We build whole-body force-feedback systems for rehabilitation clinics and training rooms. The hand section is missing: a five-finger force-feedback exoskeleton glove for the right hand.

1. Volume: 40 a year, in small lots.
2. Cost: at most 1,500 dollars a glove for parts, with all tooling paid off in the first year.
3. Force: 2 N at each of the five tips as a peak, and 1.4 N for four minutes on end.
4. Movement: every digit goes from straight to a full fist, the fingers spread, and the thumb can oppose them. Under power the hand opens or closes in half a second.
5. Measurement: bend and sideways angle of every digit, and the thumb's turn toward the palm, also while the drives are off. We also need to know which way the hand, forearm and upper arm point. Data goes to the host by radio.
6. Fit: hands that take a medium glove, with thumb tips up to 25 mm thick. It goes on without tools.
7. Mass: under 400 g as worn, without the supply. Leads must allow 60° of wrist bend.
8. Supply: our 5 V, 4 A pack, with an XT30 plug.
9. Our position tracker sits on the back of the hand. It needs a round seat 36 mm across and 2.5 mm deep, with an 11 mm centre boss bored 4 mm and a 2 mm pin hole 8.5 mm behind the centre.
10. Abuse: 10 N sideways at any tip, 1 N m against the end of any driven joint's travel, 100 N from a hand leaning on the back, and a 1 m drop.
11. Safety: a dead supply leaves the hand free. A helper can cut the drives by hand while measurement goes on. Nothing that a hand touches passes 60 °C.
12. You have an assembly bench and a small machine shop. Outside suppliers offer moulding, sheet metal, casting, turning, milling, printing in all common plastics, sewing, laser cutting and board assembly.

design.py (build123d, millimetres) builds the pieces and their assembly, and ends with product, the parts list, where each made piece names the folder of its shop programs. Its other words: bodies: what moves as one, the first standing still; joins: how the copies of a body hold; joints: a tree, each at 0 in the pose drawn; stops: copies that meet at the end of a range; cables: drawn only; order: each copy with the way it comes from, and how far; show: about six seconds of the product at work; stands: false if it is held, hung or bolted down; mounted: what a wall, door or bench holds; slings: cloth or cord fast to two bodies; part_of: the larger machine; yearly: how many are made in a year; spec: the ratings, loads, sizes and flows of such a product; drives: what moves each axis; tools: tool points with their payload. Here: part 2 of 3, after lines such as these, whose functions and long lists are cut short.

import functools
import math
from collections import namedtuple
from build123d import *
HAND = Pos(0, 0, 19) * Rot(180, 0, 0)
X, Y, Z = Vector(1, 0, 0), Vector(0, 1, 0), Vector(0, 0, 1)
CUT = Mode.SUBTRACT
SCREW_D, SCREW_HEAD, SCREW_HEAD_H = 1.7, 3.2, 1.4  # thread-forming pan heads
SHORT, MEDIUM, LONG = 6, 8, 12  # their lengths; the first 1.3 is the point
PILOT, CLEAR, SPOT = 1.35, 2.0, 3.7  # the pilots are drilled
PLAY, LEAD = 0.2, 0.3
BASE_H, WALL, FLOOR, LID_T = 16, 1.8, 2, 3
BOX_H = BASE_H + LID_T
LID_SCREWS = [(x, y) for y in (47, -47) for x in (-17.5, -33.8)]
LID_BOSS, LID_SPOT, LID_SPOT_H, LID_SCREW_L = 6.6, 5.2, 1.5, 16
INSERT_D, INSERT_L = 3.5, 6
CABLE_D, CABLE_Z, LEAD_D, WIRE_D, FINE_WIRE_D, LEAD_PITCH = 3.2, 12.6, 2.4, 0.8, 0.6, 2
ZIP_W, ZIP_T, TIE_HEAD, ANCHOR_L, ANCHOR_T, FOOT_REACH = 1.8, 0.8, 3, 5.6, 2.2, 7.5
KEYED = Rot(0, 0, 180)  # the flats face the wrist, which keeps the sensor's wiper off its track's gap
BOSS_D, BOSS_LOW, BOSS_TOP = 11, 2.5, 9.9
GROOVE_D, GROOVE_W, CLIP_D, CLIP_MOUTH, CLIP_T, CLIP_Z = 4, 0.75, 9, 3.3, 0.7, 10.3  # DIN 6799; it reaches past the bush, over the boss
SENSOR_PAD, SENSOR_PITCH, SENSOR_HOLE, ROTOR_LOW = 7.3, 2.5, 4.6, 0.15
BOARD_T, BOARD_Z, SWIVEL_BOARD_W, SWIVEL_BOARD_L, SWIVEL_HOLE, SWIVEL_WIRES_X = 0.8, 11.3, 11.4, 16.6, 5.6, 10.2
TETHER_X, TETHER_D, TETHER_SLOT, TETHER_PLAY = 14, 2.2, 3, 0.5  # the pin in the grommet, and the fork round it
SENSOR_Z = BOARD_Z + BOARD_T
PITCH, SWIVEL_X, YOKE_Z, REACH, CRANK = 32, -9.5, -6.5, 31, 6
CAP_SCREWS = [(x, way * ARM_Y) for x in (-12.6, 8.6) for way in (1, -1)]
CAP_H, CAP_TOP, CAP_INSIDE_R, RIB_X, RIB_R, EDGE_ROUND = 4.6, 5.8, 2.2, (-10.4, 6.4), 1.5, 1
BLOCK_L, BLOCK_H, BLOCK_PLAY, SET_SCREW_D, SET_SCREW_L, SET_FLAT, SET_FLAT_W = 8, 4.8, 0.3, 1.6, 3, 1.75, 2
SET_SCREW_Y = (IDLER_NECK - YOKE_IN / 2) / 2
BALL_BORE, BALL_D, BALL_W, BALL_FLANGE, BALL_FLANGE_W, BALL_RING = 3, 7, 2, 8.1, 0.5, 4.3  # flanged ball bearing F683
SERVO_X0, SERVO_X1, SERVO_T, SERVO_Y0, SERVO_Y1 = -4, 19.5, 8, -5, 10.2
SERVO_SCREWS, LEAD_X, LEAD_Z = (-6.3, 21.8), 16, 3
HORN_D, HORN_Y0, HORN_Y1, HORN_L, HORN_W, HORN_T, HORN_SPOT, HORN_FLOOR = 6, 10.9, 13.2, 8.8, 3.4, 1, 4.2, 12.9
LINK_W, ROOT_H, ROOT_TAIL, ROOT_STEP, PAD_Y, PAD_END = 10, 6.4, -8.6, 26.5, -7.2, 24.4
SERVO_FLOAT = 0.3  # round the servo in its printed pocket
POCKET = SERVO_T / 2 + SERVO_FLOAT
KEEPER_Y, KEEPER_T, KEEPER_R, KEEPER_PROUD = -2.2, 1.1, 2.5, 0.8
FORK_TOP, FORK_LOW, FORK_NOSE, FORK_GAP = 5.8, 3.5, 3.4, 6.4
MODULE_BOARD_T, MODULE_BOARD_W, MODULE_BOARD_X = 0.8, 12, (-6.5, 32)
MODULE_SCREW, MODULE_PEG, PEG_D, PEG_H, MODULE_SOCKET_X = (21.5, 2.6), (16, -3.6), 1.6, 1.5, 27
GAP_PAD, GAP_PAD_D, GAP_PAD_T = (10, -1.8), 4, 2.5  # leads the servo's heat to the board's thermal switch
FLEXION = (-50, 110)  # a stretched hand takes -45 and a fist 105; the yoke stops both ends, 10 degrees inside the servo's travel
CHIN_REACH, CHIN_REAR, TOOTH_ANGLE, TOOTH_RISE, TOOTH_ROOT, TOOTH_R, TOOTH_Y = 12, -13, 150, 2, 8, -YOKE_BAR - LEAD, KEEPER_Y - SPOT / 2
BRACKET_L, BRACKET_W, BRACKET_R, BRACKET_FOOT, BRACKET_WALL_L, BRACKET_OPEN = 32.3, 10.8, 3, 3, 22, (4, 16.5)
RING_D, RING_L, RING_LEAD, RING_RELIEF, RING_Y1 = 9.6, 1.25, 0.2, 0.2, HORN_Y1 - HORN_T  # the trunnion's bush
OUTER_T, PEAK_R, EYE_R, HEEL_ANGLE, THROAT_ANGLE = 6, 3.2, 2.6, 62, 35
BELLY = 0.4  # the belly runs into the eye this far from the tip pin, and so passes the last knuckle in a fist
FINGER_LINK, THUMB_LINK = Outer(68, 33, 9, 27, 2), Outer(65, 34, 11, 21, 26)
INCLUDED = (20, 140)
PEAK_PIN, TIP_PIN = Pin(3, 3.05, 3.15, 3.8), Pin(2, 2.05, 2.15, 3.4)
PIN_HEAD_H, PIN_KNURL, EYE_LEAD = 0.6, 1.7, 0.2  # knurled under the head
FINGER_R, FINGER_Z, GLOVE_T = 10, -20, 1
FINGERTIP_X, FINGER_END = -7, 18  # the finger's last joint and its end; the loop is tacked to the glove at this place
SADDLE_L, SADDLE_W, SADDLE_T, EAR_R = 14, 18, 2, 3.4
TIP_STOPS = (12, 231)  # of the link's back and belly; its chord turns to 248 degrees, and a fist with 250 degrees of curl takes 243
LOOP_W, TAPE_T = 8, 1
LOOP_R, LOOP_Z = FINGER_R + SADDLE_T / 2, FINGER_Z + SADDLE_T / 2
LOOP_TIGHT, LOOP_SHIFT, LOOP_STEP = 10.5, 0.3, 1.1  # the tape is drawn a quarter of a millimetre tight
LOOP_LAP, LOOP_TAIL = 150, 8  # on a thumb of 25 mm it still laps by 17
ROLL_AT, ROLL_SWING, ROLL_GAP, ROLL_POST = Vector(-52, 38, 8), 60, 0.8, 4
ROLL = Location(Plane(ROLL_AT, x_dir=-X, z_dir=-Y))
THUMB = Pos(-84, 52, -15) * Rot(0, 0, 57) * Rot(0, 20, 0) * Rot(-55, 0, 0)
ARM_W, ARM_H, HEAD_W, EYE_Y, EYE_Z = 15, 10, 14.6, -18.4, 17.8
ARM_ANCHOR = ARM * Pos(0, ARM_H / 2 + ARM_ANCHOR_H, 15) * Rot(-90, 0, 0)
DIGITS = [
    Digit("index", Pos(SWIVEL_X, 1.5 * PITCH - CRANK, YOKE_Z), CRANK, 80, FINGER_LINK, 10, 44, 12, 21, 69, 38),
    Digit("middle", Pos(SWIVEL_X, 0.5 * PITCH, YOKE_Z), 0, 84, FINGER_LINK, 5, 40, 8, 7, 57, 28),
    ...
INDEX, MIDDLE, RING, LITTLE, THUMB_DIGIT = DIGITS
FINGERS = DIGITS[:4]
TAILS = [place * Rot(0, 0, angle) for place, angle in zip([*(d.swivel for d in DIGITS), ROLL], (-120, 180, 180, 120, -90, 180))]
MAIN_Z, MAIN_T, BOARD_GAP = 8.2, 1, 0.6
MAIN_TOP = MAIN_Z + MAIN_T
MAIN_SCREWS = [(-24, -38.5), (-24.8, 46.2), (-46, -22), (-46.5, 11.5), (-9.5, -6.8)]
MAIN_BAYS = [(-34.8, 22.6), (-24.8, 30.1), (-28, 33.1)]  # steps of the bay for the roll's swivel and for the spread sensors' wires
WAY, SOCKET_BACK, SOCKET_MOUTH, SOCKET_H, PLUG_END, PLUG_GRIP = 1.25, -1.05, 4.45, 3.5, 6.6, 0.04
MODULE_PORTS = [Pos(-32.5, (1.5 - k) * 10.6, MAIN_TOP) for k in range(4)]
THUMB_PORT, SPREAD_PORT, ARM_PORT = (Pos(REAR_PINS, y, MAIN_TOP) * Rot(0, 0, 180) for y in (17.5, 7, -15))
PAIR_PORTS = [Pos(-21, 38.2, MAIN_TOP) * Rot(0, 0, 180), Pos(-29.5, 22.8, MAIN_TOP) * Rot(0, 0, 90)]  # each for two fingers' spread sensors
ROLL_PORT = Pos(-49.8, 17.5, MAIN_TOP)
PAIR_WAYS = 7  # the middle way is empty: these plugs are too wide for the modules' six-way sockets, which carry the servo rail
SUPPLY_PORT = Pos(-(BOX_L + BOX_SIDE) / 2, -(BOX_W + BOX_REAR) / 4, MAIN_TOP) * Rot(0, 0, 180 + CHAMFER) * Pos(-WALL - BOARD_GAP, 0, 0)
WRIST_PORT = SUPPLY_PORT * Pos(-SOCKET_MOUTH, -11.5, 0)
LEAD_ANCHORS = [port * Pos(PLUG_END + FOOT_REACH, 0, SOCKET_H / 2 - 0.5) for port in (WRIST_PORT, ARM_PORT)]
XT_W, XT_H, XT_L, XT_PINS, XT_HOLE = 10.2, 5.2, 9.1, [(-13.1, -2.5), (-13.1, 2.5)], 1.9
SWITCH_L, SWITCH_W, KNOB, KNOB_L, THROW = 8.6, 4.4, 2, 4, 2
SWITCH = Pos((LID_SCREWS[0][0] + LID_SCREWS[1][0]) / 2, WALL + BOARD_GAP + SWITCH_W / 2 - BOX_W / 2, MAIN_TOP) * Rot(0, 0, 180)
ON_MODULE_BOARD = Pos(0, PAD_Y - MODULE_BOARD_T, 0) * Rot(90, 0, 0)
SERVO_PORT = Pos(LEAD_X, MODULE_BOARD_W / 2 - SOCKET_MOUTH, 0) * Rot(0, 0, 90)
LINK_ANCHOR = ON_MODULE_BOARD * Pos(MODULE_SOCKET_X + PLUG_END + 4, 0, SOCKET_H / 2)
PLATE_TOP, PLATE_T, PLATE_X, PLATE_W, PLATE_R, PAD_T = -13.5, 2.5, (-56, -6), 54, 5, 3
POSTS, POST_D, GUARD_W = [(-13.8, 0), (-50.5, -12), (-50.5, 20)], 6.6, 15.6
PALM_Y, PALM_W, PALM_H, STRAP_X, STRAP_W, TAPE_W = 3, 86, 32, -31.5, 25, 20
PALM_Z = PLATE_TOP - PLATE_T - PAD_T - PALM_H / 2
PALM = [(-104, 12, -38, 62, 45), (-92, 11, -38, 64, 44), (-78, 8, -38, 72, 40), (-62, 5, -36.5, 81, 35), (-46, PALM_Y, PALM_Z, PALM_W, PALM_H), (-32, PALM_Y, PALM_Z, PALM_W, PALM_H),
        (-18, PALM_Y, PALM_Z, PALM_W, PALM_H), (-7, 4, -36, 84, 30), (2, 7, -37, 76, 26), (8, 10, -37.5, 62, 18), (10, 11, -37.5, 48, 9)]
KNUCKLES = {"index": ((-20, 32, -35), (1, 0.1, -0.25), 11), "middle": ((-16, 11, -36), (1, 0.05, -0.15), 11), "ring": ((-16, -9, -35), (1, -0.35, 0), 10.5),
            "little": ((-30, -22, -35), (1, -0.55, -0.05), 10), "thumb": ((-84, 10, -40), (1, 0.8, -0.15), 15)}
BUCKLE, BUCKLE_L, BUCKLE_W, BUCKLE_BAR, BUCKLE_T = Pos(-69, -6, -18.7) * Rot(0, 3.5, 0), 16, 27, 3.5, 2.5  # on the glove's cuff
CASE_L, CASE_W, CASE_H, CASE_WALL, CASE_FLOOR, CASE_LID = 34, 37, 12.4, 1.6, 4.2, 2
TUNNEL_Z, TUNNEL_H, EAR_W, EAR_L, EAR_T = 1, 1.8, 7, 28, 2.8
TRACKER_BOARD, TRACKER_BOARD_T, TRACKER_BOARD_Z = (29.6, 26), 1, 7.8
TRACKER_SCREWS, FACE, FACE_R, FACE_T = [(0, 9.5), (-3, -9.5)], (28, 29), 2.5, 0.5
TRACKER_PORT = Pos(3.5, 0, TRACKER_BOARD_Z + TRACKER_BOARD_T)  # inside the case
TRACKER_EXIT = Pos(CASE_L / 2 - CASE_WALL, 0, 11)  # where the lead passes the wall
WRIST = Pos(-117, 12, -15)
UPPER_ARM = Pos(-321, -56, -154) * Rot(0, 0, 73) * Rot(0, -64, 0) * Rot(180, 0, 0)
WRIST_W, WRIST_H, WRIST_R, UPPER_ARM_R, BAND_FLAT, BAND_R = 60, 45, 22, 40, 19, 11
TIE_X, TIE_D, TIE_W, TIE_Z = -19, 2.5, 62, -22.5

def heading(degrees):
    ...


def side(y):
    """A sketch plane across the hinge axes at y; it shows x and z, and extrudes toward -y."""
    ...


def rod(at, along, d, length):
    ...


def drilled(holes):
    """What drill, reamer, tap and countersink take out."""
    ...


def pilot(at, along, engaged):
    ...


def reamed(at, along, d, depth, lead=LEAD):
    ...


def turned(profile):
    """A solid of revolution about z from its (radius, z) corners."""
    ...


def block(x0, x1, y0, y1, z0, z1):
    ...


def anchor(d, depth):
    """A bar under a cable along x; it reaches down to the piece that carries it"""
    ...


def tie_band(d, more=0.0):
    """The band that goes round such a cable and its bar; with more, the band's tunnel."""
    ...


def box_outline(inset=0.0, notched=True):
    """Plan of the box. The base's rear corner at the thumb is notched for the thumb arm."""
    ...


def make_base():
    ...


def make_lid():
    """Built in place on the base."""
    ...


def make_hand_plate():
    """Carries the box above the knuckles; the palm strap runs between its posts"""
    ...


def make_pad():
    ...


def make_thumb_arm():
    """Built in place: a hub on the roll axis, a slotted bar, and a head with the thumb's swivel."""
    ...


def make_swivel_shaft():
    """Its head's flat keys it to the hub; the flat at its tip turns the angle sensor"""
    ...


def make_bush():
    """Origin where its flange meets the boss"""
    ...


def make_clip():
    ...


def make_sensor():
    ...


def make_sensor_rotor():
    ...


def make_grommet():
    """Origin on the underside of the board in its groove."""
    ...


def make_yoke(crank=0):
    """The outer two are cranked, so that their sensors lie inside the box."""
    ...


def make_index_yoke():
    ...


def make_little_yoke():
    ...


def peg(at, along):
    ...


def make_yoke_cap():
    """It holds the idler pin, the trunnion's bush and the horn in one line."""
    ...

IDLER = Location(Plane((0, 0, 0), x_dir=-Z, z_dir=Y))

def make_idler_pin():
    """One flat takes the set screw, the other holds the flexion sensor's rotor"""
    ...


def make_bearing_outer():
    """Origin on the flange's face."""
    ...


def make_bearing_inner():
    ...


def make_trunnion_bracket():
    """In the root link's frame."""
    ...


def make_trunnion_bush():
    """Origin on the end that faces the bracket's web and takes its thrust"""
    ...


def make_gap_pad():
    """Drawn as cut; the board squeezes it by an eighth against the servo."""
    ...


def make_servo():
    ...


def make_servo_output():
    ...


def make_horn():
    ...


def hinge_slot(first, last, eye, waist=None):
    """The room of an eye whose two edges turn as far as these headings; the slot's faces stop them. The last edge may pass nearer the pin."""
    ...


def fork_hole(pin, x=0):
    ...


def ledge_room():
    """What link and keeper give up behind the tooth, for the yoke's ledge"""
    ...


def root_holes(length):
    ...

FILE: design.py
def make_root_link(length=INDEX.root):
    nose = length + FORK_NOSE
    with BuildPart() as link:
        with BuildSketch(side(0)) as outline:
            Polygon((ROOT_TAIL, KEEPER_PROUD - ROOT_H), (ROOT_STEP + 3, KEEPER_PROUD - ROOT_H), (nose, -FORK_LOW), (nose, FORK_TOP), (ROOT_STEP + 3, ROOT_H), (ROOT_TAIL, ROOT_H), align=None)
            fillet(outline.vertices().group_by(Axis.X)[0].sort_by(Axis.Y)[-1], 4.5)
            fillet(outline.vertices().group_by(Axis.X)[-1].sort_by(Axis.Y)[0], 2.4)
        extrude(amount=LINK_W / 2, both=True)
        fillet([e for e in link.edges().filter_by(GeomType.LINE) if e.length > 40], 1.6)
        # Pad for the module's board, which also walls the servo's pocket
        with BuildSketch(side(-LINK_W / 2 + 1)) as pad:
            Polygon((ROOT_TAIL, -ROOT_H), (PAD_END, -ROOT_H), (PAD_END, ROOT_H), (ROOT_TAIL, ROOT_H), align=None)
            fillet(pad.vertices().group_by(Axis.X)[0].sort_by(Axis.Y)[-1], 4.5)
        extrude(amount=-LINK_W / 2 + 1 - PAD_Y)
        add(peg((MODULE_PEG[0], PAD_Y, MODULE_PEG[1]), -Y))
        # A rest under the board's far end, and the cable's anchor
        add(block(MODULE_BOARD_X[1] - 3, MODULE_BOARD_X[1], PAD_Y, 0, -3.5, 3.5))
        add(LINK_ANCHOR * anchor(CABLE_D, LINK_W / 2 + 1))
        add(LINK_ANCHOR * tie_band(CABLE_D, LEAD), mode=CUT)
        # The tooth that ends extension
        with BuildSketch(side(TOOTH_Y)):
            Circle(TOOTH_R)
            Polygon((0, 0), (0, ROOT_H), (-TOOTH_R, ROOT_H + TOOTH_RISE), (-TOOTH_R, 0), align=None, mode=Mode.INTERSECT)
        extrude(amount=TOOTH_Y - PAD_Y)
        add(ledge_room(), mode=CUT)
        # The servo's pocket and the keeper's rebate
        add(block(SERVO_X0 - SERVO_FLOAT, SERVO_X1 + SERVO_FLOAT, SERVO_Y0 - 0.15, LINK_W, -ROOT_H, POCKET), mode=CUT)
        add(block(ROOT_TAIL, ROOT_STEP, SERVO_Y0 - 0.15, LINK_W, -ROOT_H, -POCKET), mode=CUT)
        # A notch that passes the servo's plug and lead, a window for the gap pad, and the recess for the bearing's flange
        add(block(LEAD_X - 2.9, LEAD_X + 2.9, PAD_Y, -LINK_W / 2, 0.5, ROOT_H), mode=CUT)
        add([rod((GAP_PAD[0], PAD_Y, GAP_PAD[1]), Y, GAP_PAD_D + 2 * PLAY, GAP_PAD_T), rod((0, PAD_Y, 0), Y, BALL_FLANGE + 2 * PLAY, BALL_FLANGE_W)], mode=CUT)
        # Fork of the peak hinge
        extrude(side(0) * Pos(length, 0) * hinge_slot(180 + INCLUDED[0] + THROAT_ANGLE, 180 + INCLUDED[1] + HEEL_ANGLE, PEAK_R), FORK_GAP / 2, both=True, mode=CUT)
        add(drilled(root_holes(length)), mode=CUT)
    return link.part


def make_long_root_link():
    return make_root_link(MIDDLE.root)


def make_short_root_link():
    return make_root_link(LITTLE.root)


def make_keeper():
    """Closes the servo's pocket on the palm side."""
    with BuildPart() as keeper:
        add(block(ROOT_TAIL, ROOT_STEP - PLAY, -LINK_W / 2, LINK_W / 2 - LEAD, -ROOT_H, -POCKET))
        fillet(keeper.edges().filter_by(Axis.Z).group_by(Axis.X)[-1], KEEPER_R)
        chamfer([e for e in keeper.edges().group_by(Axis.Z)[0] if e.center().X > ROOT_TAIL + 1], 0.4)
        for x in SERVO_SCREWS:
            add([rod((x, KEEPER_Y, -POCKET), -Z, CLEAR, 3), rod((x, KEEPER_Y, -POCKET - KEEPER_T), -Z, SPOT, 3)], mode=CUT)
        # The rear counterbore runs out at the end
        add(block(ROOT_TAIL, SERVO_SCREWS[0], KEEPER_Y - SPOT / 2, KEEPER_Y + SPOT / 2, -ROOT_H, -POCKET - KEEPER_T), mode=CUT)
        add(ledge_room(), mode=CUT)
    return keeper.part


def outer_corners(link):
    """Heel and throat of an outer link, and the angles by which its two long edges leave its chord at the tip."""
    heel = heading(HEEL_ANGLE + 90) * PEAK_R + heading(HEEL_ANGLE) * link.heel
    throat = heading(THROAT_ANGLE - 90) * PEAK_R + heading(THROAT_ANGLE) * link.throat
    lean = lambda p, beside: math.degrees(math.atan2(p.Y, link.length - p.X) - math.asin(beside / (p - Vector(link.length, 0)).length))
    return heel, throat, lean(heel, EYE_R), lean(throat, -BELLY)


def outer_holes(link):
    return [reamed((x, OUTER_T / 2, 0), -Y, pin.run, OUTER_T + 1, EYE_LEAD) for x, pin in ((0, PEAK_PIN), (link.length, TIP_PIN))]


def make_outer_link(link=FINGER_LINK):
    heel, throat, back, belly = outer_corners(link)
    tip = Vector(link.length, 0)
    with BuildPart() as outer:
        with BuildSketch(side(0)):
            with BuildLine():
                upper = FilletPolyline(heading(HEEL_ANGLE + 90) * PEAK_R, heel, tip + heading(90 - back) * EYE_R, radius=link.heel_r)
                lower = FilletPolyline(heading(THROAT_ANGLE - 90) * PEAK_R, throat, tip + heading(180 - belly + math.degrees(math.asin(BELLY / EYE_R))) * EYE_R, radius=link.throat_r)
                ThreePointArc(upper @ 0, (-PEAK_R, 0), lower @ 0)
                ThreePointArc(upper @ 1, tip + Vector(EYE_R, 0), lower @ 1)
            make_face()
        extrude(amount=OUTER_T / 2, both=True)
        fillet(outer.edges().filter_by(Axis.Y, reverse=True), 0.8)
        add(drilled(outer_holes(link)), mode=CUT)
    return outer.part


def make_thumb_outer_link():
    return make_outer_link(THUMB_LINK)


def make_hinge_pin(size=TIP_PIN):
    head, shank = size.head / 2, size.d / 2
    with BuildPart() as pin:
        add(turned([(0, PIN_HEAD_H), (head - PLAY, PIN_HEAD_H), (head, PIN_HEAD_H - PLAY), (head, 0), (shank, 0), (shank, LEAD - LINK_W), (shank - LEAD, -LINK_W), (0, -LINK_W)]))
    return pin.part


def make_peak_pin():
    """With the 6 mm eye, it takes the 0.68 N m of a finger's side force at 43 MPa."""
    return make_hinge_pin(PEAK_PIN)


def make_saddle():
    """A shell that lies on the nail, with a fork that bridges the loop."""
    foot = LOOP_Z + LOOP_R - 1.6
    with BuildPart() as saddle:
        with BuildSketch(side(0)):
            Polygon((-SADDLE_L / 2, foot), (SADDLE_L / 2, foot), (SADDLE_L / 2, foot + 3), heading(35) * EAR_R, heading(145) * EAR_R, (-SADDLE_L / 2, foot + 3), align=None)
            Circle(EAR_R)
        extrude(amount=LINK_W / 2, both=True)
        add(rod((-LOOP_W / 2 - 0.4, 0, LOOP_Z), X, 2 * (LOOP_R + TAPE_T + 0.4), LOOP_W + 0.8), mode=CUT)
        with BuildSketch(Plane.YZ):
            with Locations((0, LOOP_Z)):
                Circle(LOOP_R)
                Polygon((0, 0), heading(32) * SADDLE_W, (0, SADDLE_W), heading(148) * SADDLE_W, align=None, mode=Mode.INTERSECT)
        extrude(amount=SADDLE_L / 2, both=True)
        add(rod((-SADDLE_L, 0, FINGER_Z), X, 2 * FINGER_R, 2 * SADDLE_L), mode=CUT)
        extrude(side(0) * hinge_slot(*TIP_STOPS, EYE_R, BELLY), FORK_GAP / 2, both=True, mode=CUT)
        add(drilled([fork_hole(TIP_PIN)]), mode=CUT)
    return saddle.part


# ---- Boards and plugs ----

def make_main_board():
    """In the box's own plan"""
    with BuildPart() as board:
        with BuildSketch():
            add(box_outline(WALL + BOARD_GAP, notched=False))
            for x, y in LID_SCREWS:
                with Locations((x, math.copysign(abs(y) + 5, y))):
                    SlotCenterToCenter(10, LID_BOSS + 1, rotation=90, mode=CUT)
            with BuildSketch(mode=Mode.PRIVATE) as bay:
                (x0, y0), (x1, y1), (x2, y2) = MAIN_BAYS
                Polygon((-70, y0), (x0, y0), (x0, y1), (x1, y1), (x1, y2), (x2, y2), (x2, 60), (-70, 60), align=None)
                fillet(bay.vertices(), 0.7)
            add(bay.sketch, mode=CUT)
            with Locations(*MAIN_SCREWS):
                Circle(CLEAR / 2, mode=CUT)
            with Locations(*[tuple((SUPPLY_PORT * Pos(*pin)).position)[:2] for pin in XT_PINS]):
                Circle(XT_HOLE / 2, mode=CUT)
        extrude(amount=MAIN_T)
    return board.part


def make_module_board():
    with BuildPart() as board:
        with BuildSketch() as outline:
            with Locations((sum(MODULE_BOARD_X) / 2, 0)):
                Rectangle(MODULE_BOARD_X[1] - MODULE_BOARD_X[0], MODULE_BOARD_W)
            fillet(outline.vertices().group_by(Axis.X)[0], 4)
            Circle(SENSOR_HOLE / 2, mode=CUT)
            with Locations(MODULE_SCREW, MODULE_PEG):
                Circle(CLEAR / 2, mode=CUT)
        extrude(amount=MODULE_BOARD_T)
    return board.part


def make_swivel_board():
    with BuildPart() as board:
        with BuildSketch() as outline:
            Circle(SWIVEL_BOARD_W / 2)
            Rectangle(SWIVEL_BOARD_L, SWIVEL_BOARD_W, align=(Align.MIN, Align.CENTER))
            with Locations((TETHER_X - TETHER_PLAY + SWIVEL_BOARD_L / 2, 0)):
                SlotCenterToCenter(SWIVEL_BOARD_L, TETHER_SLOT, mode=CUT)
            fillet(outline.vertices().group_by(Axis.X)[-1], 0.8)
            Circle(SWIVEL_HOLE / 2, mode=CUT)
        extrude(amount=BOARD_T)
    return board.part


def make_tracker_board():
    with BuildPart() as board:
        with BuildSketch():
            RectangleRounded(*TRACKER_BOARD, 2)
            with Locations(*TRACKER_SCREWS):
                Circle(CLEAR / 2, mode=CUT)
        extrude(amount=TRACKER_BOARD_T)
    return board.part


def make_socket(ways):
    """PicoBlade right-angle header: origin amid its pins, mouth toward +x."""
    half = (ways - 1) * WAY / 2
    with BuildPart() as socket:
        add(block(SOCKET_BACK, SOCKET_MOUTH, -half - 1.5, half + 1.5, 0, SOCKET_H))
        add(block(1.2, SOCKET_MOUTH, -half - 0.9, half + 0.9, 0.5, SOCKET_H - 0.5), mode=CUT)
        add([block(1.2, SOCKET_MOUTH, y - LEAD, y + LEAD, 0, 0.5) for y in (-half, half)], mode=CUT)
    return socket.part


def make_plug(ways):
    half = (ways - 1) * WAY / 2
    with BuildPart() as plug:
        add(block(1.2, PLUG_END, -half - 0.9 - PLUG_GRIP / 2, half + 0.9 + PLUG_GRIP / 2, 0.5, SOCKET_H - 0.5))
        add(block(PLUG_END - 1, PLUG_END, -half - 1.4, half + 1.4, 0.5, SOCKET_H - 0.2))
        add([block(2, SOCKET_MOUTH, y - 0.25, y + 0.25, 0.15, 0.5) for y in (-half, half)])  # keys
    return plug.part


def make_supply_socket():
    """XT30PW-M: origin under its mouth, which faces +x."""
    with BuildPart() as socket:
        add(block(-XT_L, 0, -XT_W / 2, XT_W / 2, 0, XT_H))
        chamfer(socket.edges().filter_by(Axis.X).group_by(Axis.Y)[0], 1.2)
        add(block(-4.6, -1.6, -6.7, 6.7, 0, 1.6))
        add(block(-6, 0, -XT_W / 2 + 1.2, XT_W / 2 - 0.7, 0.7, XT_H - 0.7), mode=CUT)
        for x, y in XT_PINS:
            add([rod((-1, y, XT_H / 2), -X, 2, -x - 1), rod((x, y, -2.1), Z, XT_HOLE - LEAD, XT_H / 2 + 3.2)])
    return socket.part


def make_switch():
    with BuildPart() as switch:
        Box(SWITCH_L, SWITCH_W, SWITCH_W, align=(Align.CENTER, Align.CENTER, Align.MIN))
        add(block(-KNOB, KNOB, 0, SWITCH_W, (SWITCH_W - KNOB) / 2 - 0.05, (SWITCH_W + KNOB) / 2 + 0.05), mode=CUT)
    return switch.part


def make_switch_knob():
    with BuildPart() as knob:
        add(block(0, KNOB, 0.05, SWITCH_W / 2 + KNOB_L, (SWITCH_W - KNOB) / 2, (SWITCH_W + KNOB) / 2))
        chamfer(knob.edges().group_by(Axis.Y)[-1], LEAD)
    return knob.part


# ---- Trackers ----

TRACKER_HOLES = [pilot((x, y, TRACKER_BOARD_Z), -Z, TRACKER_BOARD_Z - TUNNEL_Z - TUNNEL_H) for x, y in TRACKER_SCREWS]
TRACKER_SEAT = 11.4  # under the heads of the lid's screws


def make_tracker_case():
    with BuildPart() as case:
        with BuildSketch():
            RectangleRounded(CASE_L, CASE_W, 3)
        extrude(amount=CASE_H)
        # Slotted ears over the band
        with BuildSketch(Plane.XY.offset(TUNNEL_Z + TUNNEL_H)) as ears:
            for way in (1, -1):
                Polygon(*[(x, way * y) for x, y in ((EAR_L / 2 + 1, CASE_W / 2 - 1), (EAR_L / 2 - 2, CASE_W / 2 + EAR_W), (2 - EAR_L / 2, CASE_W / 2 + EAR_W), (-EAR_L / 2 - 1, CASE_W / 2 - 1))][::way], align=None)
            fillet([v for v in ears.vertices() if abs(v.Y) > CASE_W / 2], 2.5)
            with GridLocations(1, CASE_W + 5, 1, 2):
                SlotOverall(EAR_L - 9, 3.2, mode=CUT)
        extrude(amount=EAR_T)
        with BuildSketch(Plane.XY.offset(CASE_FLOOR)):
            RectangleRounded(CASE_L - 2 * CASE_WALL, CASE_W - 2 * CASE_WALL, 1.4)
        extrude(amount=CASE_H, mode=CUT)
        # Tunnel for the band, bosses for the board
        add(block(-STRAP_W / 2 - 0.7, STRAP_W / 2 + 0.7, -CASE_W, CASE_W, TUNNEL_Z, TUNNEL_Z + TUNNEL_H), mode=CUT)
        add([rod((x, y, CASE_FLOOR), Z, 5, TRACKER_BOARD_Z - CASE_FLOOR) for x, y in TRACKER_SCREWS])
        # The lead lies in a notch of the wall, with a tie behind it
        add([TRACKER_EXIT * rod((-1, 0, 0), X, LEAD_D + 2 * PLAY, 4), TRACKER_EXIT * block(-1, 3, -LEAD_D / 2 - PLAY, LEAD_D / 2 + PLAY, 0, CASE_H)], mode=CUT)
        add(drilled(TRACKER_HOLES), mode=CUT)
    return case.part


def make_tracker_lid():
    """Its posts clamp the board; the screws lie under the face, which peels off."""
    top = TRACKER_BOARD_Z + TRACKER_BOARD_T
    with BuildPart() as lid:
        with BuildSketch(Plane.XY.offset(CASE_H + PLAY)):
            RectangleRounded(CASE_L, CASE_W, 3)
        extrude(amount=CASE_LID - PLAY)
        chamfer(lid.edges().group_by(Axis.Z)[-1], 0.8)
        with BuildSketch(Plane.XY.offset(CASE_H + PLAY)):
            RectangleRounded(CASE_L - 2 * CASE_WALL - 2 * LEAD, CASE_W - 2 * CASE_WALL - 2 * LEAD, 1.2)
            Rectangle(CASE_L - 2 * CASE_WALL - 2.6, CASE_W - 2 * CASE_WALL - 2.6, mode=CUT)
            with Locations((CASE_L / 2, 0)):
                Rectangle(8, 9, mode=CUT)
        extrude(amount=-1.4)
        add(TRACKER_EXIT * block(-TIE_HEAD - 1, 0, -3, 3, 0, LEAD_D / 2 + ZIP_T + LEAD), mode=CUT)  # room for the lead's tie
        for x, y in TRACKER_SCREWS:
            add(rod((x, y, top), Z, 5.8, CASE_H + PLAY - top))
            add([rod((x, y, top), Z, CLEAR, CASE_H), rod((x, y, TRACKER_SEAT), Z, SPOT, CASE_H)], mode=CUT)
    return lid.part


def make_tracker_face():
    with BuildPart() as face:
        with BuildSketch():
            RectangleRounded(*FACE, FACE_R)
        extrude(amount=FACE_T)
    return face.part


# ---- Straps: each starts at its origin along +x, outer face down, and curls toward +z ----

Band = namedtuple("Band", "width runs end")  # runs: (straight, turn, inner radius)
BAND_GAP = 2


def wrapped(width, circles):
    """The way round these circles (x, z, radius); it starts midway between the last and the first."""
    spans = []
    for (x0, z0, r0), (x1, z1, r1) in zip([circles[-1], *circles], circles):
        apart = math.hypot(x1 - x0, z1 - z0)
        spans.append((math.sqrt(apart ** 2 - (r0 - r1) ** 2), math.degrees(math.atan2(z1 - z0, x1 - x0) + math.asin((r0 - r1) / apart))))
    turns = [(b[1] - a[1]) % 360 for a, b in zip(spans, [*spans[1:], spans[0]])]
    straights = [spans[0][0] / 2, *(s[0] for s in spans[1:])]
    return Band(width, [(s, t, c[2]) for s, t, c in zip(straights, turns, circles)], straights[0])


def opened(way_round, k):
    """The strap that goes this way round, with its two ends at the start of run k."""
    runs = [(way_round.runs[0][0] + way_round.end, *way_round.runs[0][1:]), *way_round.runs[1:]]
    return Band(way_round.width, [(runs[k][0] - TAPE_T - BAND_GAP, *runs[k][1:]), *runs[k + 1:], *runs[:k]], TAPE_T)


def make_band(band):
    at, angle, outer, inner = Vector(0, 0), 0, [], []
    for straight, turn, radius in [*band.runs, (band.end, 0, 0)]:
        to = at + heading(angle) * straight
        centre = to + heading(angle + 90) * (radius + TAPE_T)
        for edges, inset in ((outer, 0), (inner, TAPE_T)):
            if straight:
                edges.append(Edge.make_line(at + heading(angle + 90) * inset, to + heading(angle + 90) * inset))
            if turn:
                edges.append(Edge.make_three_point_arc(*[centre + heading(angle - 90 + turn * k / 2) * (radius + TAPE_T - inset) for k in range(3)]))
        angle += turn
        at = centre + heading(angle - 90) * (radius + TAPE_T)
    section = Face(Wire([*outer, *inner, Edge.make_line(outer[0] @ 0, inner[0] @ 0), Edge.make_line(outer[-1] @ 1, inner[-1] @ 1)]))
    with BuildPart() as strap:
        extrude(side(0) * section, band.width / 2, both=True)
    return strap.part


EDGE_R = PLATE_T / 2
PALM_R = PALM_H / 2
PALM_BAND = wrapped(STRAP_W, [(PLATE_W / 2 - EDGE_R, EDGE_R, EDGE_R), (PALM_W / 2 - PALM_R, PLATE_TOP - PALM_Z, PALM_R), (PALM_R - PALM_W / 2, PLATE_TOP - PALM_Z, PALM_R), (EDGE_R - PLATE_W / 2, EDGE_R, EDGE_R)])
WRIST_BAND = wrapped(STRAP_W, [(BAND_FLAT, BAND_R, BAND_R), (WRIST_W / 2 - WRIST_R, WRIST_H - WRIST_R, WRIST_R), (WRIST_R - WRIST_W / 2, WRIST_H - WRIST_R, WRIST_R), (-BAND_FLAT, BAND_R, BAND_R)])
ARM_BAND = wrapped(STRAP_W, [(BAND_FLAT, BAND_R, BAND_R), (2, UPPER_ARM_R + 1, UPPER_ARM_R), (-2, UPPER_ARM_R + 1, UPPER_ARM_R), (-BAND_FLAT, BAND_R, BAND_R)])
PALM_OPENS, WRIST_OPENS, ARM_OPENS = 1, 2, 2  # the runs in which the straps' ends lie
PALM_STRAP, WRIST_STRAP, ARM_STRAP = opened(PALM_BAND, PALM_OPENS), opened(WRIST_BAND, WRIST_OPENS), opened(ARM_BAND, ARM_OPENS)
# Each hook tape is sewn on one end of its strap and pressed on the other end's loop face, which sets the girth
PALM_TAPE_LEAD, PALM_TAPE_WRAP, PALM_TAIL_L, WRIST_TAPE_LEAD, ARM_TAIL_L, ARM_TAIL_DROOP = 18, 70, 22, 35, 116, -20
PALM_TAPE = Band(STRAP_W - 2, [(PALM_TAPE_LEAD, PALM_BAND.runs[0][1], EDGE_R + TAPE_T), (PALM_BAND.runs[1][0], PALM_TAPE_WRAP, PALM_R + TAPE_T)], PALM_TAIL_L)
WRIST_TAPE = Band(STRAP_W - 2, [(2, WRIST_TAPE_LEAD, WRIST_R + TAPE_T), (*WRIST_BAND.runs[2][:2], WRIST_R + TAPE_T)], WRIST_BAND.runs[3][0])
ARM_TAPE = Band(STRAP_W, [(s, t, r + TAPE_T) for s, t, r in ARM_BAND.runs[1:3]], ARM_BAND.runs[3][0])
ARM_TAIL = Band(TAPE_W, [], ARM_TAIL_L)
# Back-to-back tape: under the finger, over the saddle, and hooked on its own first turn
TIP_LOOP = Band(LOOP_W, [(1, 180, LOOP_TIGHT), (0, 180, LOOP_TIGHT + LOOP_STEP / 2), (0, LOOP_LAP, LOOP_TIGHT + LOOP_STEP)], LOOP_TAIL)


def along_band(band, runs, turned_by=0.0, layers=1):
    """A place on a band's outside, after so many runs and so far into the next turn, for the layer sewn on there."""
    place = Location()
    for straight, turn, radius in [*band.runs[:runs], *([(band.runs[runs][0], turned_by, band.runs[runs][2])] if turned_by else [])]:
        place *= Pos(straight, 0, radius + TAPE_T) * Rot(0, -turn, 0) * Pos(0, 0, -radius - TAPE_T)
    return place * Pos(0, 0, -layers * TAPE_T)


def strap_start(band, k):
    return along_band(band, k, layers=0) * Pos(TAPE_T + BAND_GAP, 0, 0)


def swivel_of(d):
    return d.swivel * Rot(0, 0, d.spread)


def yoke_of(d):
    return swivel_of(d) * Pos(REACH, d.crank, 0)


def root_of(d):
    return yoke_of(d) * Rot(0, d.flexion, 0)


def peak_of(d):
    return root_of(d) * Pos(d.root, 0, 0)


def outer_of(d):
    return peak_of(d) * Rot(0, 180 - d.included, 0)


def tip_of(d):
    return outer_of(d) * Pos(d.outer.length, 0, 0) * Rot(0, d.nail - d.flexion - 180 + d.included, 0)


# ---- Glove, as it lies on the hand ----

@functools.cache
def palm_body(inset):
    rows = PALM if not inset else [(PALM[0][0] - 1, *PALM[0][1:]), *PALM[1:-1], (PALM[-1][0] - inset, *PALM[-1][1:])]
    with BuildPart() as palm:
        for x, y, z, width, height in rows:
            with BuildSketch(Plane((x, y, z), x_dir=Y, z_dir=X)):
                SlotOverall(width - 2 * inset, height - 2 * inset)
        loft()
    return palm.part


@functools.cache
def finger_body(name, inset):
    """From inside the palm to just behind the saddle."""
    d = next(d for d in DIGITS if d.name == name)
    start, way, radius = KNUCKLES[name]
    last = Plane(tip_of(d) * Pos(FINGERTIP_X, 0, FINGER_Z))
    path = Edge.make_spline([Vector(start), last.origin], [Vector(way).normalized(), last.x_dir])
    with BuildPart() as finger:
        for t in (k / 6 for k in range(7)):
            with BuildSketch(Plane(path @ t, x_dir=(path % t).cross(last.y_dir), z_dir=path % t)):
                Circle(FINGER_R - inset + (radius - FINGER_R) * (1 - t * t * (3 - 2 * t)))
        loft()
    return finger.part


def make_glove_tip():
    """Origin where it joins its finger, z toward the fingertip."""
    straight = FINGER_END - FINGERTIP_X - FINGER_R * 0.9
    with BuildPart() as tip:
        with BuildSketch(Plane.XZ):
            for inset, mode in ((0, Mode.ADD), (GLOVE_T, CUT)):
                Rectangle(FINGER_R - inset, straight, align=Align.MIN, mode=mode)
                with Locations((0, straight)):
                    Ellipse(FINGER_R - inset, FINGER_R * 0.9 - inset, mode=mode)
            Rectangle(FINGER_R, straight + FINGER_R, align=Align.MIN, mode=Mode.INTERSECT)
        revolve(axis=Axis.Z)
    return tip.part


def make_glove():
    with BuildPart() as glove:
        add(palm_body(0))
        add(palm_body(GLOVE_T), mode=CUT)
        for d in DIGITS:
            add(finger_body(d.name, GLOVE_T), mode=CUT)
    return max(glove.solids(), key=lambda s: s.volume)


def make_glove_finger(d):
    with BuildPart() as finger:
        add(finger_body(d.name, 0))
        add(finger_body(d.name, GLOVE_T), mode=CUT)
        add(palm_body(0), mode=CUT)
    return max(finger.solids(), key=lambda s: s.volume)


def make_buckle():
    with BuildPart() as buckle:
        with BuildSketch():
            RectangleRounded(BUCKLE_L, BUCKLE_W, 2)
            RectangleRounded(BUCKLE_L - 2 * BUCKLE_BAR, BUCKLE_W - 2 * BUCKLE_BAR, 1, mode=CUT)
        extrude(amount=BUCKLE_T)
        fillet(buckle.edges().group_by(Axis.Z)[-1], 0.8)
    return buckle.part


def make_lead_tie():
    with BuildPart() as tie:
        with BuildSketch(Plane.YZ, mode=Mode.PRIVATE) as ring:
            SlotOverall(TIE_W + TIE_D, 2 * WRIST_R + TIE_D)
        path = ring.sketch.wire()
        with BuildSketch(Plane(path @ 0, z_dir=path % 0)):
            Circle(TIE_D / 2)
        sweep(path=path)
    return tie.part


def make_cable_tie(d):
    """Drawn tight round a cable along z, and cut off at its head"""
    with BuildPart() as tie:
        Cylinder(d / 2 + ZIP_T, ZIP_W)
        with Locations((d / 2 + TIE_HEAD / 2, 0, 0)):
            Box(TIE_HEAD, TIE_HEAD, TIE_HEAD)
        Cylinder(d / 2, TIE_HEAD, mode=CUT)
    return tie.part


def make_anchor_tie(d):
    """Drawn tight round a cable along x and the bar beneath it"""
    with BuildPart() as tie:
        add(tie_band(d))
        with Locations((0, d / 2 + TIE_HEAD / 2, 0)):
            Box(TIE_HEAD, TIE_HEAD, TIE_HEAD)
    return tie.part


# ---- Standard parts ----

def make_screw(d, length, head, head_h, point=0.0, cross=True):
    with BuildPart() as screw:
        add(turned([(0, -length), (d / 2 - max(point / 2, PLAY), -length), (d / 2, max(point, LEAD) - length), (d / 2, 0), (head / 2, 0), (head / 2, head_h), (0, head_h)]))
        fillet(screw.edges().group_by(Axis.Z)[-1], head_h * (0.55 if cross else 0.85))
        with BuildSketch(Plane.XY.offset(head_h)):
            if cross:
                Rectangle(head * 0.55, 0.4)
                Rectangle(0.4, head * 0.55)
            else:
                RegularPolygon(0.3 * d, 6, major_radius=False)
        extrude(amount=-head_h * 0.6, mode=CUT)
    return screw.part


def make_set_screw():
    with BuildPart() as screw:
        add(turned([(0, -SET_SCREW_L), (SET_SCREW_D / 2 - PLAY, -SET_SCREW_L), (SET_SCREW_D / 2, PLAY - SET_SCREW_L), (SET_SCREW_D / 2, 0), (0, 0)]))
        with BuildSketch():
            RegularPolygon(0.35, 6, major_radius=False)
        extrude(amount=-1.2, mode=CUT)
    return screw.part


def make_insert():
    with BuildPart() as insert:
        add(rod((0, 0, 0), -Z, INSERT_D, INSERT_L))
        add(rod((0, 0, 0), -Z, 2.5, INSERT_L), mode=CUT)
    return insert.part


# ---- Places that assembly, joints and cables share ----

FLIP, TO_THUMB = Rot(180, 0, 0), Rot(-90, 0, 0)  # turn a piece's z to -z and +y
SWIVELS = [*(swivel_of(d) for d in DIGITS), ROLL]
CLIPS = [SWIVELS[0] * Rot(0, 0, 90), *SWIVELS[1:]]  # the index's goes on from the side, clear of the lid screw's boss
MODULE_SOCKETS = [root_of(d) * ON_MODULE_BOARD * Pos(MODULE_SOCKET_X, 0, 0) for d in DIGITS]
SERVO_SOCKETS = [root_of(d) * ON_MODULE_BOARD * SERVO_PORT for d in DIGITS]
CABLE_ANCHORS = [*(root_of(d) * LINK_ANCHOR for d in DIGITS), ARM_ANCHOR]
SWIVEL_BOARDS = [place * Pos(0, 0, BOARD_Z) for place in TAILS]
TRACKERS = [WRIST, UPPER_ARM * Rot(0, 0, 180)]  # the upper one's socket faces the shoulder
SIX_WAY = [*MODULE_SOCKETS, *MODULE_PORTS, THUMB_PORT]
FOUR_WAY = [*(t * TRACKER_PORT for t in TRACKERS), WRIST_PORT, ARM_PORT]
ROUND_ARM = Rot(0, 0, -90) * FLIP  # a band's x runs away from the thumb, its z into the limb
PALM_STRAP_AT = Pos(STRAP_X, PALM_Y, PLATE_TOP + TAPE_T) * ROUND_ARM
WRIST_BAND_AT = WRIST * Pos(0, 0, TUNNEL_Z + TAPE_T) * Rot(0, 0, 180) * ROUND_ARM
ARM_BAND_AT = UPPER_ARM * Pos(0, 0, TUNNEL_Z + TAPE_T) * Rot(0, 0, 180) * ROUND_ARM

if __name__ == "__main__":
    yoke, cap, keeper, saddle, pin = make_yoke(), make_yoke_cap(), make_keeper(), make_saddle(), make_hinge_pin()
    root, long_root, outer = make_root_link(), make_long_root_link(), make_outer_link()
    shaft, bush, clip, idler = make_swivel_shaft(), make_bush(), make_clip(), make_idler_pin()
    servo, output, horn, sensor, rotor = make_servo(), make_servo_output(), make_horn(), make_sensor(), make_sensor_rotor()
    module_board, tracker_board, peak_pin = make_module_board(), make_tracker_board(), make_peak_pin()
    outer_ring, inner_ring, gap_pad = make_bearing_outer(), make_bearing_inner(), make_gap_pad()
    swivel_board, grommet, set_screw = make_swivel_board(), make_grommet(), make_set_screw()
    bracket, trunnion_bush = make_trunnion_bracket(), make_trunnion_bush()
    socket, plug = ({n: make(n) for n in (3, 4, 6, PAIR_WAYS)} for make in (make_socket, make_plug))
    case, case_lid, face = make_tracker_case(), make_tracker_lid(), make_tracker_face()
    loop, glove_tip, insert, tie = make_band(TIP_LOOP), make_glove_tip(), make_insert(), make_lead_tie()
    short, medium, long = (make_screw(SCREW_D, length, SCREW_HEAD, SCREW_HEAD_H, point=1.3) for length in (SHORT, MEDIUM, LONG))
    cable_tie, wire_tie, anchor_tie, foot_tie = make_cable_tie(CABLE_D), make_cable_tie(LEAD_D), make_anchor_tie(CABLE_D), make_anchor_tie(LEAD_D)
    horn_screw, lid_screw = make_screw(2, 4, 4, 1.6), make_screw(2.5, LID_SCREW_L, 4.7, 1.4, cross=False)
    assembly = Compound(children=[
        HAND * make_base(),  # Base-1
        HAND * make_lid(),  # Lid-1
        *[HAND * Pos(x, y, 0) * FLIP * insert for x, y in LID_SCREWS],  # Insert
        *[HAND * Pos(x, y, BOX_H - LID_SPOT_H) * lid_screw for x, y in LID_SCREWS],  # Lid screw
        HAND * make_hand_plate(),  # Hand plate-1
        *[HAND * Pos(x, y, FLOOR) * medium for x, y in POSTS],  # Plate screw
        HAND * Pos(0, 0, PLATE_TOP - PLATE_T - PAD_T) * make_pad(),  # Pad-1
        HAND * Pos(0, 0, MAIN_Z) * make_main_board(),  # Main board-1
        *[HAND * Pos(x, y, MAIN_TOP) * short for x, y in MAIN_SCREWS],  # Main board screw
        HAND * SUPPLY_PORT * make_supply_socket(),  # Supply socket-1
        HAND * SWITCH * make_switch(),  # Stop switch-1
        HAND * SWITCH * make_switch_knob(),  # Stop switch knob-1
        *[HAND * Pos(-WALL - TIE_HEAD / 2, port.position.Y, CABLE_Z) * Rot(0, 90, 0) * Rot(0, 0, 90) * cable_tie for port in MODULE_PORTS],  # Cable tie
        HAND * make_thumb_arm(),  # Thumb arm-1
        HAND * THUMB * Pos(0, EYE_Y + 1 + TIE_HEAD / 2, EYE_Z) * TO_THUMB * wire_tie,  # Wire tie-1
        *[HAND * place * TRACKER_EXIT * Pos(-TIE_HEAD / 2, 0, 0) * Rot(0, 90, 0) * Rot(0, 0, 90) * wire_tie for place in TRACKERS],  # Wire tie
        *[HAND * place * anchor_tie for place in CABLE_ANCHORS],  # Anchor tie
        *[HAND * place * foot_tie for place in LEAD_ANCHORS],  # Foot tie
        *[HAND * place * swivel_board for place in SWIVEL_BOARDS],  # Swivel board
        *[HAND * place * Pos(TETHER_X, 0, 0) * grommet for place in SWIVEL_BOARDS],  # Grommet
        *[HAND * place * Pos(0, 0, BOSS_LOW) * bush for place in SWIVELS],  # Bush
        *[HAND * place * KEYED * shaft for place in SWIVELS],  # Swivel shaft
        *[HAND * place * Pos(0, 0, CLIP_Z) * clip for place in CLIPS],  # E-clip
        *[HAND * place * Pos(0, 0, BOARD_T) * sensor for place in SWIVEL_BOARDS],  # Swivel sensor
        *[HAND * place * Pos(0, 0, SENSOR_Z) * KEYED * rotor for place in SWIVELS],  # Swivel sensor rotor
        HAND * yoke_of(INDEX) * make_index_yoke(),  # Index yoke-1
        *[HAND * yoke_of(d) * yoke for d in (MIDDLE, RING, THUMB_DIGIT)],  # Yoke
        HAND * yoke_of(LITTLE) * make_little_yoke(),  # Little yoke-1
        *[HAND * yoke_of(d) * cap for d in DIGITS],  # Yoke cap
        *[HAND * yoke_of(d) * Pos(x, y, CAP_H) * long for d in DIGITS for x, y in CAP_SCREWS],  # Cap screw
        *[HAND * yoke_of(d) * IDLER * idler for d in DIGITS],  # Idler pin
        *[HAND * yoke_of(d) * Pos(0, SET_SCREW_Y, -SET_FLAT - SET_SCREW_L) * FLIP * set_screw for d in DIGITS],  # Set screw
        *[HAND * yoke_of(d) * output for d in DIGITS],  # Servo output
        *[HAND * yoke_of(d) * horn for d in DIGITS],  # Servo horn
        *[HAND * yoke_of(d) * Pos(0, HORN_FLOOR, 0) * TO_THUMB * horn_screw for d in DIGITS],  # Horn screw
        *[HAND * yoke_of(d) * ON_MODULE_BOARD * Rot(0, 0, -90) * rotor for d in DIGITS],  # Flexion sensor rotor
        *[HAND * yoke_of(d) * Pos(0, PAD_Y, 0) * TO_THUMB * inner_ring for d in DIGITS],  # Idler bearing inner ring
        *[HAND * root_of(d) * Pos(0, PAD_Y, 0) * TO_THUMB * outer_ring for d in DIGITS],  # Idler bearing outer ring
        *[HAND * root_of(d) * Pos(GAP_PAD[0], PAD_Y, GAP_PAD[1]) * TO_THUMB * gap_pad for d in DIGITS],  # Gap pad
        *[HAND * root_of(d) * root for d in (INDEX, RING)],  # Root link
        *[HAND * root_of(d) * long_root for d in (MIDDLE, THUMB_DIGIT)],  # Long root link
        HAND * root_of(LITTLE) * make_short_root_link(),  # Short root link-1
        *[HAND * root_of(d) * servo for d in DIGITS],  # Servo
        *[HAND * root_of(d) * bracket for d in DIGITS],  # Trunnion bracket
        *[HAND * yoke_of(d) * Pos(0, RING_Y1 - RING_L, 0) * TO_THUMB * trunnion_bush for d in DIGITS],  # Trunnion bush
        *[HAND * root_of(d) * Pos(x, LINK_W / 2 + BRACKET_FOOT, 0) * TO_THUMB * medium for d in DIGITS for x in SERVO_SCREWS],  # Servo screw
        *[HAND * root_of(d) * keeper for d in DIGITS],  # Keeper
        *[HAND * root_of(d) * Pos(x, KEEPER_Y, -POCKET - KEEPER_T) * FLIP * short for d in DIGITS for x in SERVO_SCREWS],  # Keeper screw
        *[HAND * root_of(d) * ON_MODULE_BOARD * Pos(0, 0, -MODULE_BOARD_T) * module_board for d in DIGITS],  # Module board
        *[HAND * root_of(d) * ON_MODULE_BOARD * Pos(*MODULE_SCREW, 0) * short for d in DIGITS],  # Module board screw
        *[HAND * root_of(d) * ON_MODULE_BOARD * sensor for d in DIGITS],  # Flexion sensor
        *[HAND * outer_of(d) * outer for d in FINGERS],  # Outer link
        HAND * outer_of(THUMB_DIGIT) * make_thumb_outer_link(),  # Thumb outer link-1
        *[HAND * peak_of(d) * Pos(0, LINK_W / 2, 0) * TO_THUMB * peak_pin for d in DIGITS],  # Peak pin
        *[HAND * tip_of(d) * Pos(0, LINK_W / 2, 0) * TO_THUMB * pin for d in DIGITS],  # Hinge pin
        *[HAND * tip_of(d) * saddle for d in DIGITS],  # Tip saddle
        *[HAND * tip_of(d) * Pos(0, LOOP_SHIFT, LOOP_Z - LOOP_SHIFT) * Rot(90, 0, 0) * Pos(0, 0, LOOP_TIGHT + TAPE_T) * ROUND_ARM * Pos(-1, 0, 0) * loop for d in DIGITS],  # Tip loop
        *[HAND * place * socket[6] for place in SIX_WAY],  # Module socket
        *[HAND * place * plug[6] for place in SIX_WAY],  # Module plug
        *[HAND * place * socket[4] for place in FOUR_WAY],  # Data socket
        *[HAND * place * plug[4] for place in FOUR_WAY],  # Data plug
        *[HAND * place * socket[3] for place in SERVO_SOCKETS],  # Servo socket
        *[HAND * place * plug[3] for place in SERVO_SOCKETS],  # Servo plug
        *[HAND * place * socket[PAIR_WAYS] for place in PAIR_PORTS],  # Spread socket
        *[HAND * place * plug[PAIR_WAYS] for place in PAIR_PORTS],  # Spread plug
        *[HAND * place * socket[3] for place in (SPREAD_PORT, ROLL_PORT)],  # Sensor socket
        *[HAND * place * plug[3] for place in (SPREAD_PORT, ROLL_PORT)],  # Sensor plug
        *[HAND * place * case for place in TRACKERS],  # Tracker case
        *[HAND * place * Pos(0, 0, TRACKER_BOARD_Z) * tracker_board for place in TRACKERS],  # Tracker board
        *[HAND * place * case_lid for place in TRACKERS],  # Tracker lid
        *[HAND * place * Pos(x, y, TRACKER_SEAT) * medium for place in TRACKERS for x, y in TRACKER_SCREWS],  # Tracker screw
        *[HAND * place * Pos(0, 0, CASE_H + CASE_LID) * face for place in TRACKERS],  # Tracker face
        HAND * PALM_STRAP_AT * strap_start(PALM_BAND, PALM_OPENS) * make_band(PALM_STRAP),  # Palm strap-1
        HAND * PALM_STRAP_AT * Pos(PALM_BAND.end - PALM_TAPE_LEAD, 0, -TAPE_T) * make_band(PALM_TAPE),  # Palm tape-1
        HAND * WRIST_BAND_AT * strap_start(WRIST_BAND, WRIST_OPENS) * make_band(WRIST_STRAP),  # Wrist band-1
        HAND * WRIST_BAND_AT * along_band(WRIST_BAND, 1, WRIST_BAND.runs[1][1] - WRIST_TAPE_LEAD) * Pos(-2, 0, 0) * make_band(WRIST_TAPE),  # Wrist tape-1
        HAND * ARM_BAND_AT * strap_start(ARM_BAND, ARM_OPENS) * make_band(ARM_STRAP),  # Arm band-1
        HAND * ARM_BAND_AT * along_band(ARM_BAND, 1) * make_band(ARM_TAPE),  # Arm tape-1
        HAND * ARM_BAND_AT * along_band(ARM_BAND, 2, layers=2) * Pos(10, 0, 0) * Rot(0, 0, ARM_TAIL_DROOP) * Pos(-ARM_TAIL_L, 0, 0) * make_band(ARM_TAIL),  # Arm tail-1
        *[HAND * WRIST * Pos(TIE_X - k * TIE_D, 0, TIE_Z) * tie for k in range(2)],  # Lead tie
        HAND * make_glove(),  # Glove-1
        HAND * BUCKLE * make_buckle(),  # Glove buckle-1
        HAND * make_glove_finger(INDEX),  # Glove index-1
        HAND * make_glove_finger(MIDDLE),  # Glove middle-1
        HAND * make_glove_finger(RING),  # Glove ring-1
        HAND * make_glove_finger(LITTLE),  # Glove little-1
        HAND * make_glove_finger(THUMB_DIGIT),  # Glove thumb-1
        *[HAND * tip_of(d) * Pos(FINGERTIP_X, 0, FINGER_Z) * Rot(0, 90, 0) * glove_tip for d in DIGITS],  # Glove tip
    ])


# ---- The product ----

def point(place, *xyz):
    return [round(v, 3) for v in (HAND * place * Pos(*(xyz or (0, 0, 0)))).position]


def way(place, *xyz):
    return [round(v, 5) for v in ((HAND * place * Pos(*xyz)).position - (HAND * place).position).normalized()]


def copies(name, k, each=1):
    """The copies of a piece that belong to the k-th of several like units."""
    return [f"{name}-{k * each + n + 1}" for n in range(each)]


def one(name, k):
    return f"{name}-{k + 1}"


ON_HAND = Location()
YOKES = ["Index yoke-1", "Yoke-1", "Yoke-2", "Little yoke-1", "Yoke-3"]
ROOTS = ["Root link-1", "Long root link-1", "Root link-2", "Short root link-1", "Long root link-2"]
OUTERS = [*copies("Outer link", 0, 4), "Thumb outer link-1"]
HUBS, CARRIERS = [*YOKES, "Thumb arm-1"], ["Base-1"] * 4 + ["Thumb arm-1", "Base-1"]
GLOVE = ["Glove-1", *(f"Glove {d.name}-1" for d in DIGITS), *copies("Glove tip", 0, 5), "Glove buckle-1"]


def swivel_parts(k):
    return [one(name, k) for name in ("Swivel shaft", "E-clip", "Swivel sensor rotor")]


def bodies_of(k, d):
    return {
        f"{d.name} yoke": [YOKES[k], *swivel_parts(k), *copies("Cap screw", k, 4), *(one(name, k) for name in ("Yoke cap", "Trunnion bush", "Idler pin", "Set screw", "Servo output", "Servo horn", "Horn screw", "Flexion sensor rotor", "Idler bearing inner ring"))],
        f"{d.name} root": [ROOTS[k], *copies("Servo screw", k, 2), *copies("Keeper screw", k, 2),
                           *(one(name, k) for name in ("Peak pin", "Idler bearing outer ring", "Gap pad", "Servo socket", "Servo plug", "Anchor tie")),
                           *(one(name, k) for name in ("Servo", "Trunnion bracket", "Keeper", "Module board", "Module board screw", "Flexion sensor", "Module socket", "Module plug"))],
        f"{d.name} outer": [OUTERS[k]],
        f"{d.name} tip": [one("Tip saddle", k), one("Hinge pin", k), one("Tip loop", k), one("Glove tip", k)]}


def spread_range(d):
    return [d.fan - d.swing / 2 - d.spread, d.fan + d.swing / 2 - d.spread]


def tip_range(d):
    back, belly = outer_corners(d.outer)[2:]
    drawn = d.nail + d.included - d.flexion
    return [round(TIP_STOPS[0] + back - drawn, 1), round(TIP_STOPS[1] + belly - drawn, 1)]


def hinge(name, on, moves, place, axis, span, **more):
    return dict(name=name, type="hinge", on=on, moves=moves, at=point(place), axis=way(place, *axis), range=span, **more)


def joints_of(k, d):
    # Like a finger, a yoke swings through its whole spread only once its neighbours have swung aside. Two yokes close in by
    # 5.7 degrees, which lays stretched fingers side by side; curled ones stay about a pitch apart.
    aside = {f"{f.name} spread": spread_range(f)[n < k] for n, f in enumerate(FINGERS) if n != k and k < 4}
    return [
        hinge(f"{d.name} spread", "frame" if k < 4 else "thumb arm", f"{d.name} yoke", d.swivel, Z, spread_range(d), holds_by="hand", **({"after": aside} if aside else {})),
        hinge(f"{d.name} flexion", f"{d.name} yoke", f"{d.name} root", yoke_of(d), Y, [a - d.flexion for a in FLEXION]),
        hinge(f"{d.name} peak", f"{d.name} root", f"{d.name} outer", peak_of(d), -Y, [a - d.included for a in INCLUDED], holds_by="hand"),
        hinge(f"{d.name} tip", f"{d.name} outer", f"{d.name} tip", tip_of(d), Y, tip_range(d), holds_by="hand", after={f"{d.name} peak": 90 - d.included})]  # a finger curls only as its linkage opens


JOINTS = [hinge("thumb roll", "frame", "thumb arm", ROLL, Z, [-ROLL_SWING / 2, ROLL_SWING / 2], holds_by="hand"), *(j for k, d in enumerate(DIGITS) for j in joints_of(k, d))]
MEETS = {"thumb roll": [HUBS[5], CARRIERS[5]]}
for k, d in enumerate(DIGITS):
    MEETS |= {f"{d.name} spread": [YOKES[k], CARRIERS[k]], f"{d.name} flexion": [ROOTS[k], YOKES[k]], f"{d.name} peak": [OUTERS[k], ROOTS[k]], f"{d.name} tip": [one("Tip saddle", k), OUTERS[k]]}


def put(names, place=ON_HAND, along=Z, travel=20):
    return {"put": [names] if isinstance(names, str) else list(names), "from": way(place, *along), "travel": travel}


def first(name):
    return {"put": [name]}


def module_steps(k, d):
    root, yoke, name = root_of(d), yoke_of(d), d.name
    return [
        {"group": f"{name} board", "steps": [
            first(one("Module board", k)), put([one("Flexion sensor", k), one("Flexion sensor rotor", k)], root, -Y, 8), put([one("Module socket", k), one("Servo socket", k)], root, -Y, 8)]},
        # The servo is run to mid travel before its horn goes on, in line with the middle of the flexion range
        {"group": f"{name} drive", "steps": [
            first(ROOTS[k]), put([one("Idler bearing outer ring", k), one("Idler bearing inner ring", k)], root, -Y, 8),
            put([one("Servo", k), one("Servo output", k)], root, Y), put(one("Trunnion bracket", k), root, Y, 12), put(copies("Servo screw", k, 2), root, Y, 14),
            put(one("Keeper", k), root, -Z, 10), put(copies("Keeper screw", k, 2), root, -Z, 10), put(one("Gap pad", k), root, -Y, 8),
            put(f"@{name} board", root, -Y, 10), put(one("Servo plug", k), root, Z, 8),
            put(one("Trunnion bush", k), root, Y, 8), put(one("Servo horn", k), root, Y, 8), put(one("Horn screw", k), root, Y, 8),
            # The pin centres the sensor before its board is screwed down
            put(one("Yoke cap", k), yoke, Z, 20), put(one("Idler pin", k), root, -Y, 12), put(one("Set screw", k), yoke, -Z, 8), put(one("Module board screw", k), root, -Y, 12)]},
        {"group": f"{name} module", "steps": [
            first(YOKES[k]), put(f"@{name} drive", yoke, Z, 30), put(copies("Cap screw", k, 4), yoke, Z, 15),
            put(OUTERS[k], outer_of(d), heading(48).X * X + heading(48).Y * Z, 20), put(one("Peak pin", k), root, Y, 15),
            put(one("Tip saddle", k), tip_of(d), -Z, 15), put(one("Hinge pin", k), root, Y, 15)]}]


def swivel_steps(k, group, along):
    return [put(group, SWIVELS[k], along, 60), put(one("Swivel shaft", k), SWIVELS[k], -Z, 26)]


def clip_step(k, out=Z):
    return {"put": [one("E-clip", k)], "path": [[6 * v for v in way(CLIPS[k], -1, 0, 0)], [30 * v for v in way(CLIPS[k], *out)]]}


def sensor_steps(k):
    """The board goes onto its shaft's step and its grommet onto the pin at once."""
    name, place = f"swivel sensor {k + 1}", SWIVEL_BOARDS[k]
    from_above = {"put": [f"@{name}"], "path": [[5 * v for v in way(place, *Z)], [20 * v for v in way(ON_HAND, *Z)]]}
    return [
        {"group": name, "steps": [first(one("Swivel board", k)), put([one("Swivel sensor", k), one("Swivel sensor rotor", k)], place, Z, 8), put(one("Grommet", k), place, X, 8)]},
        put(f"@{name}", place) if k < len(DIGITS) else from_above]


def tied(*names):
    return {"put": list(names), "in_place": "tied"}


def tracker_steps(k, place):
    return [
        {"group": f"tracker board {k + 1}", "steps": [first(one("Tracker board", k)), put(one("Data socket", k), place), put(one("Data plug", k), place, X, 10)]},
        {"group": f"tracker {k + 1}", "steps": [
            first(one("Tracker case", k)), put(f"@tracker board {k + 1}", place), tied(one("Wire tie", k + 1)), put(one("Tracker lid", k), place),
            put(copies("Tracker screw", k, 2), place), put(one("Tracker face", k), place)]}]


def threaded(name):
    return {"put": [name], "in_place": "threaded"}
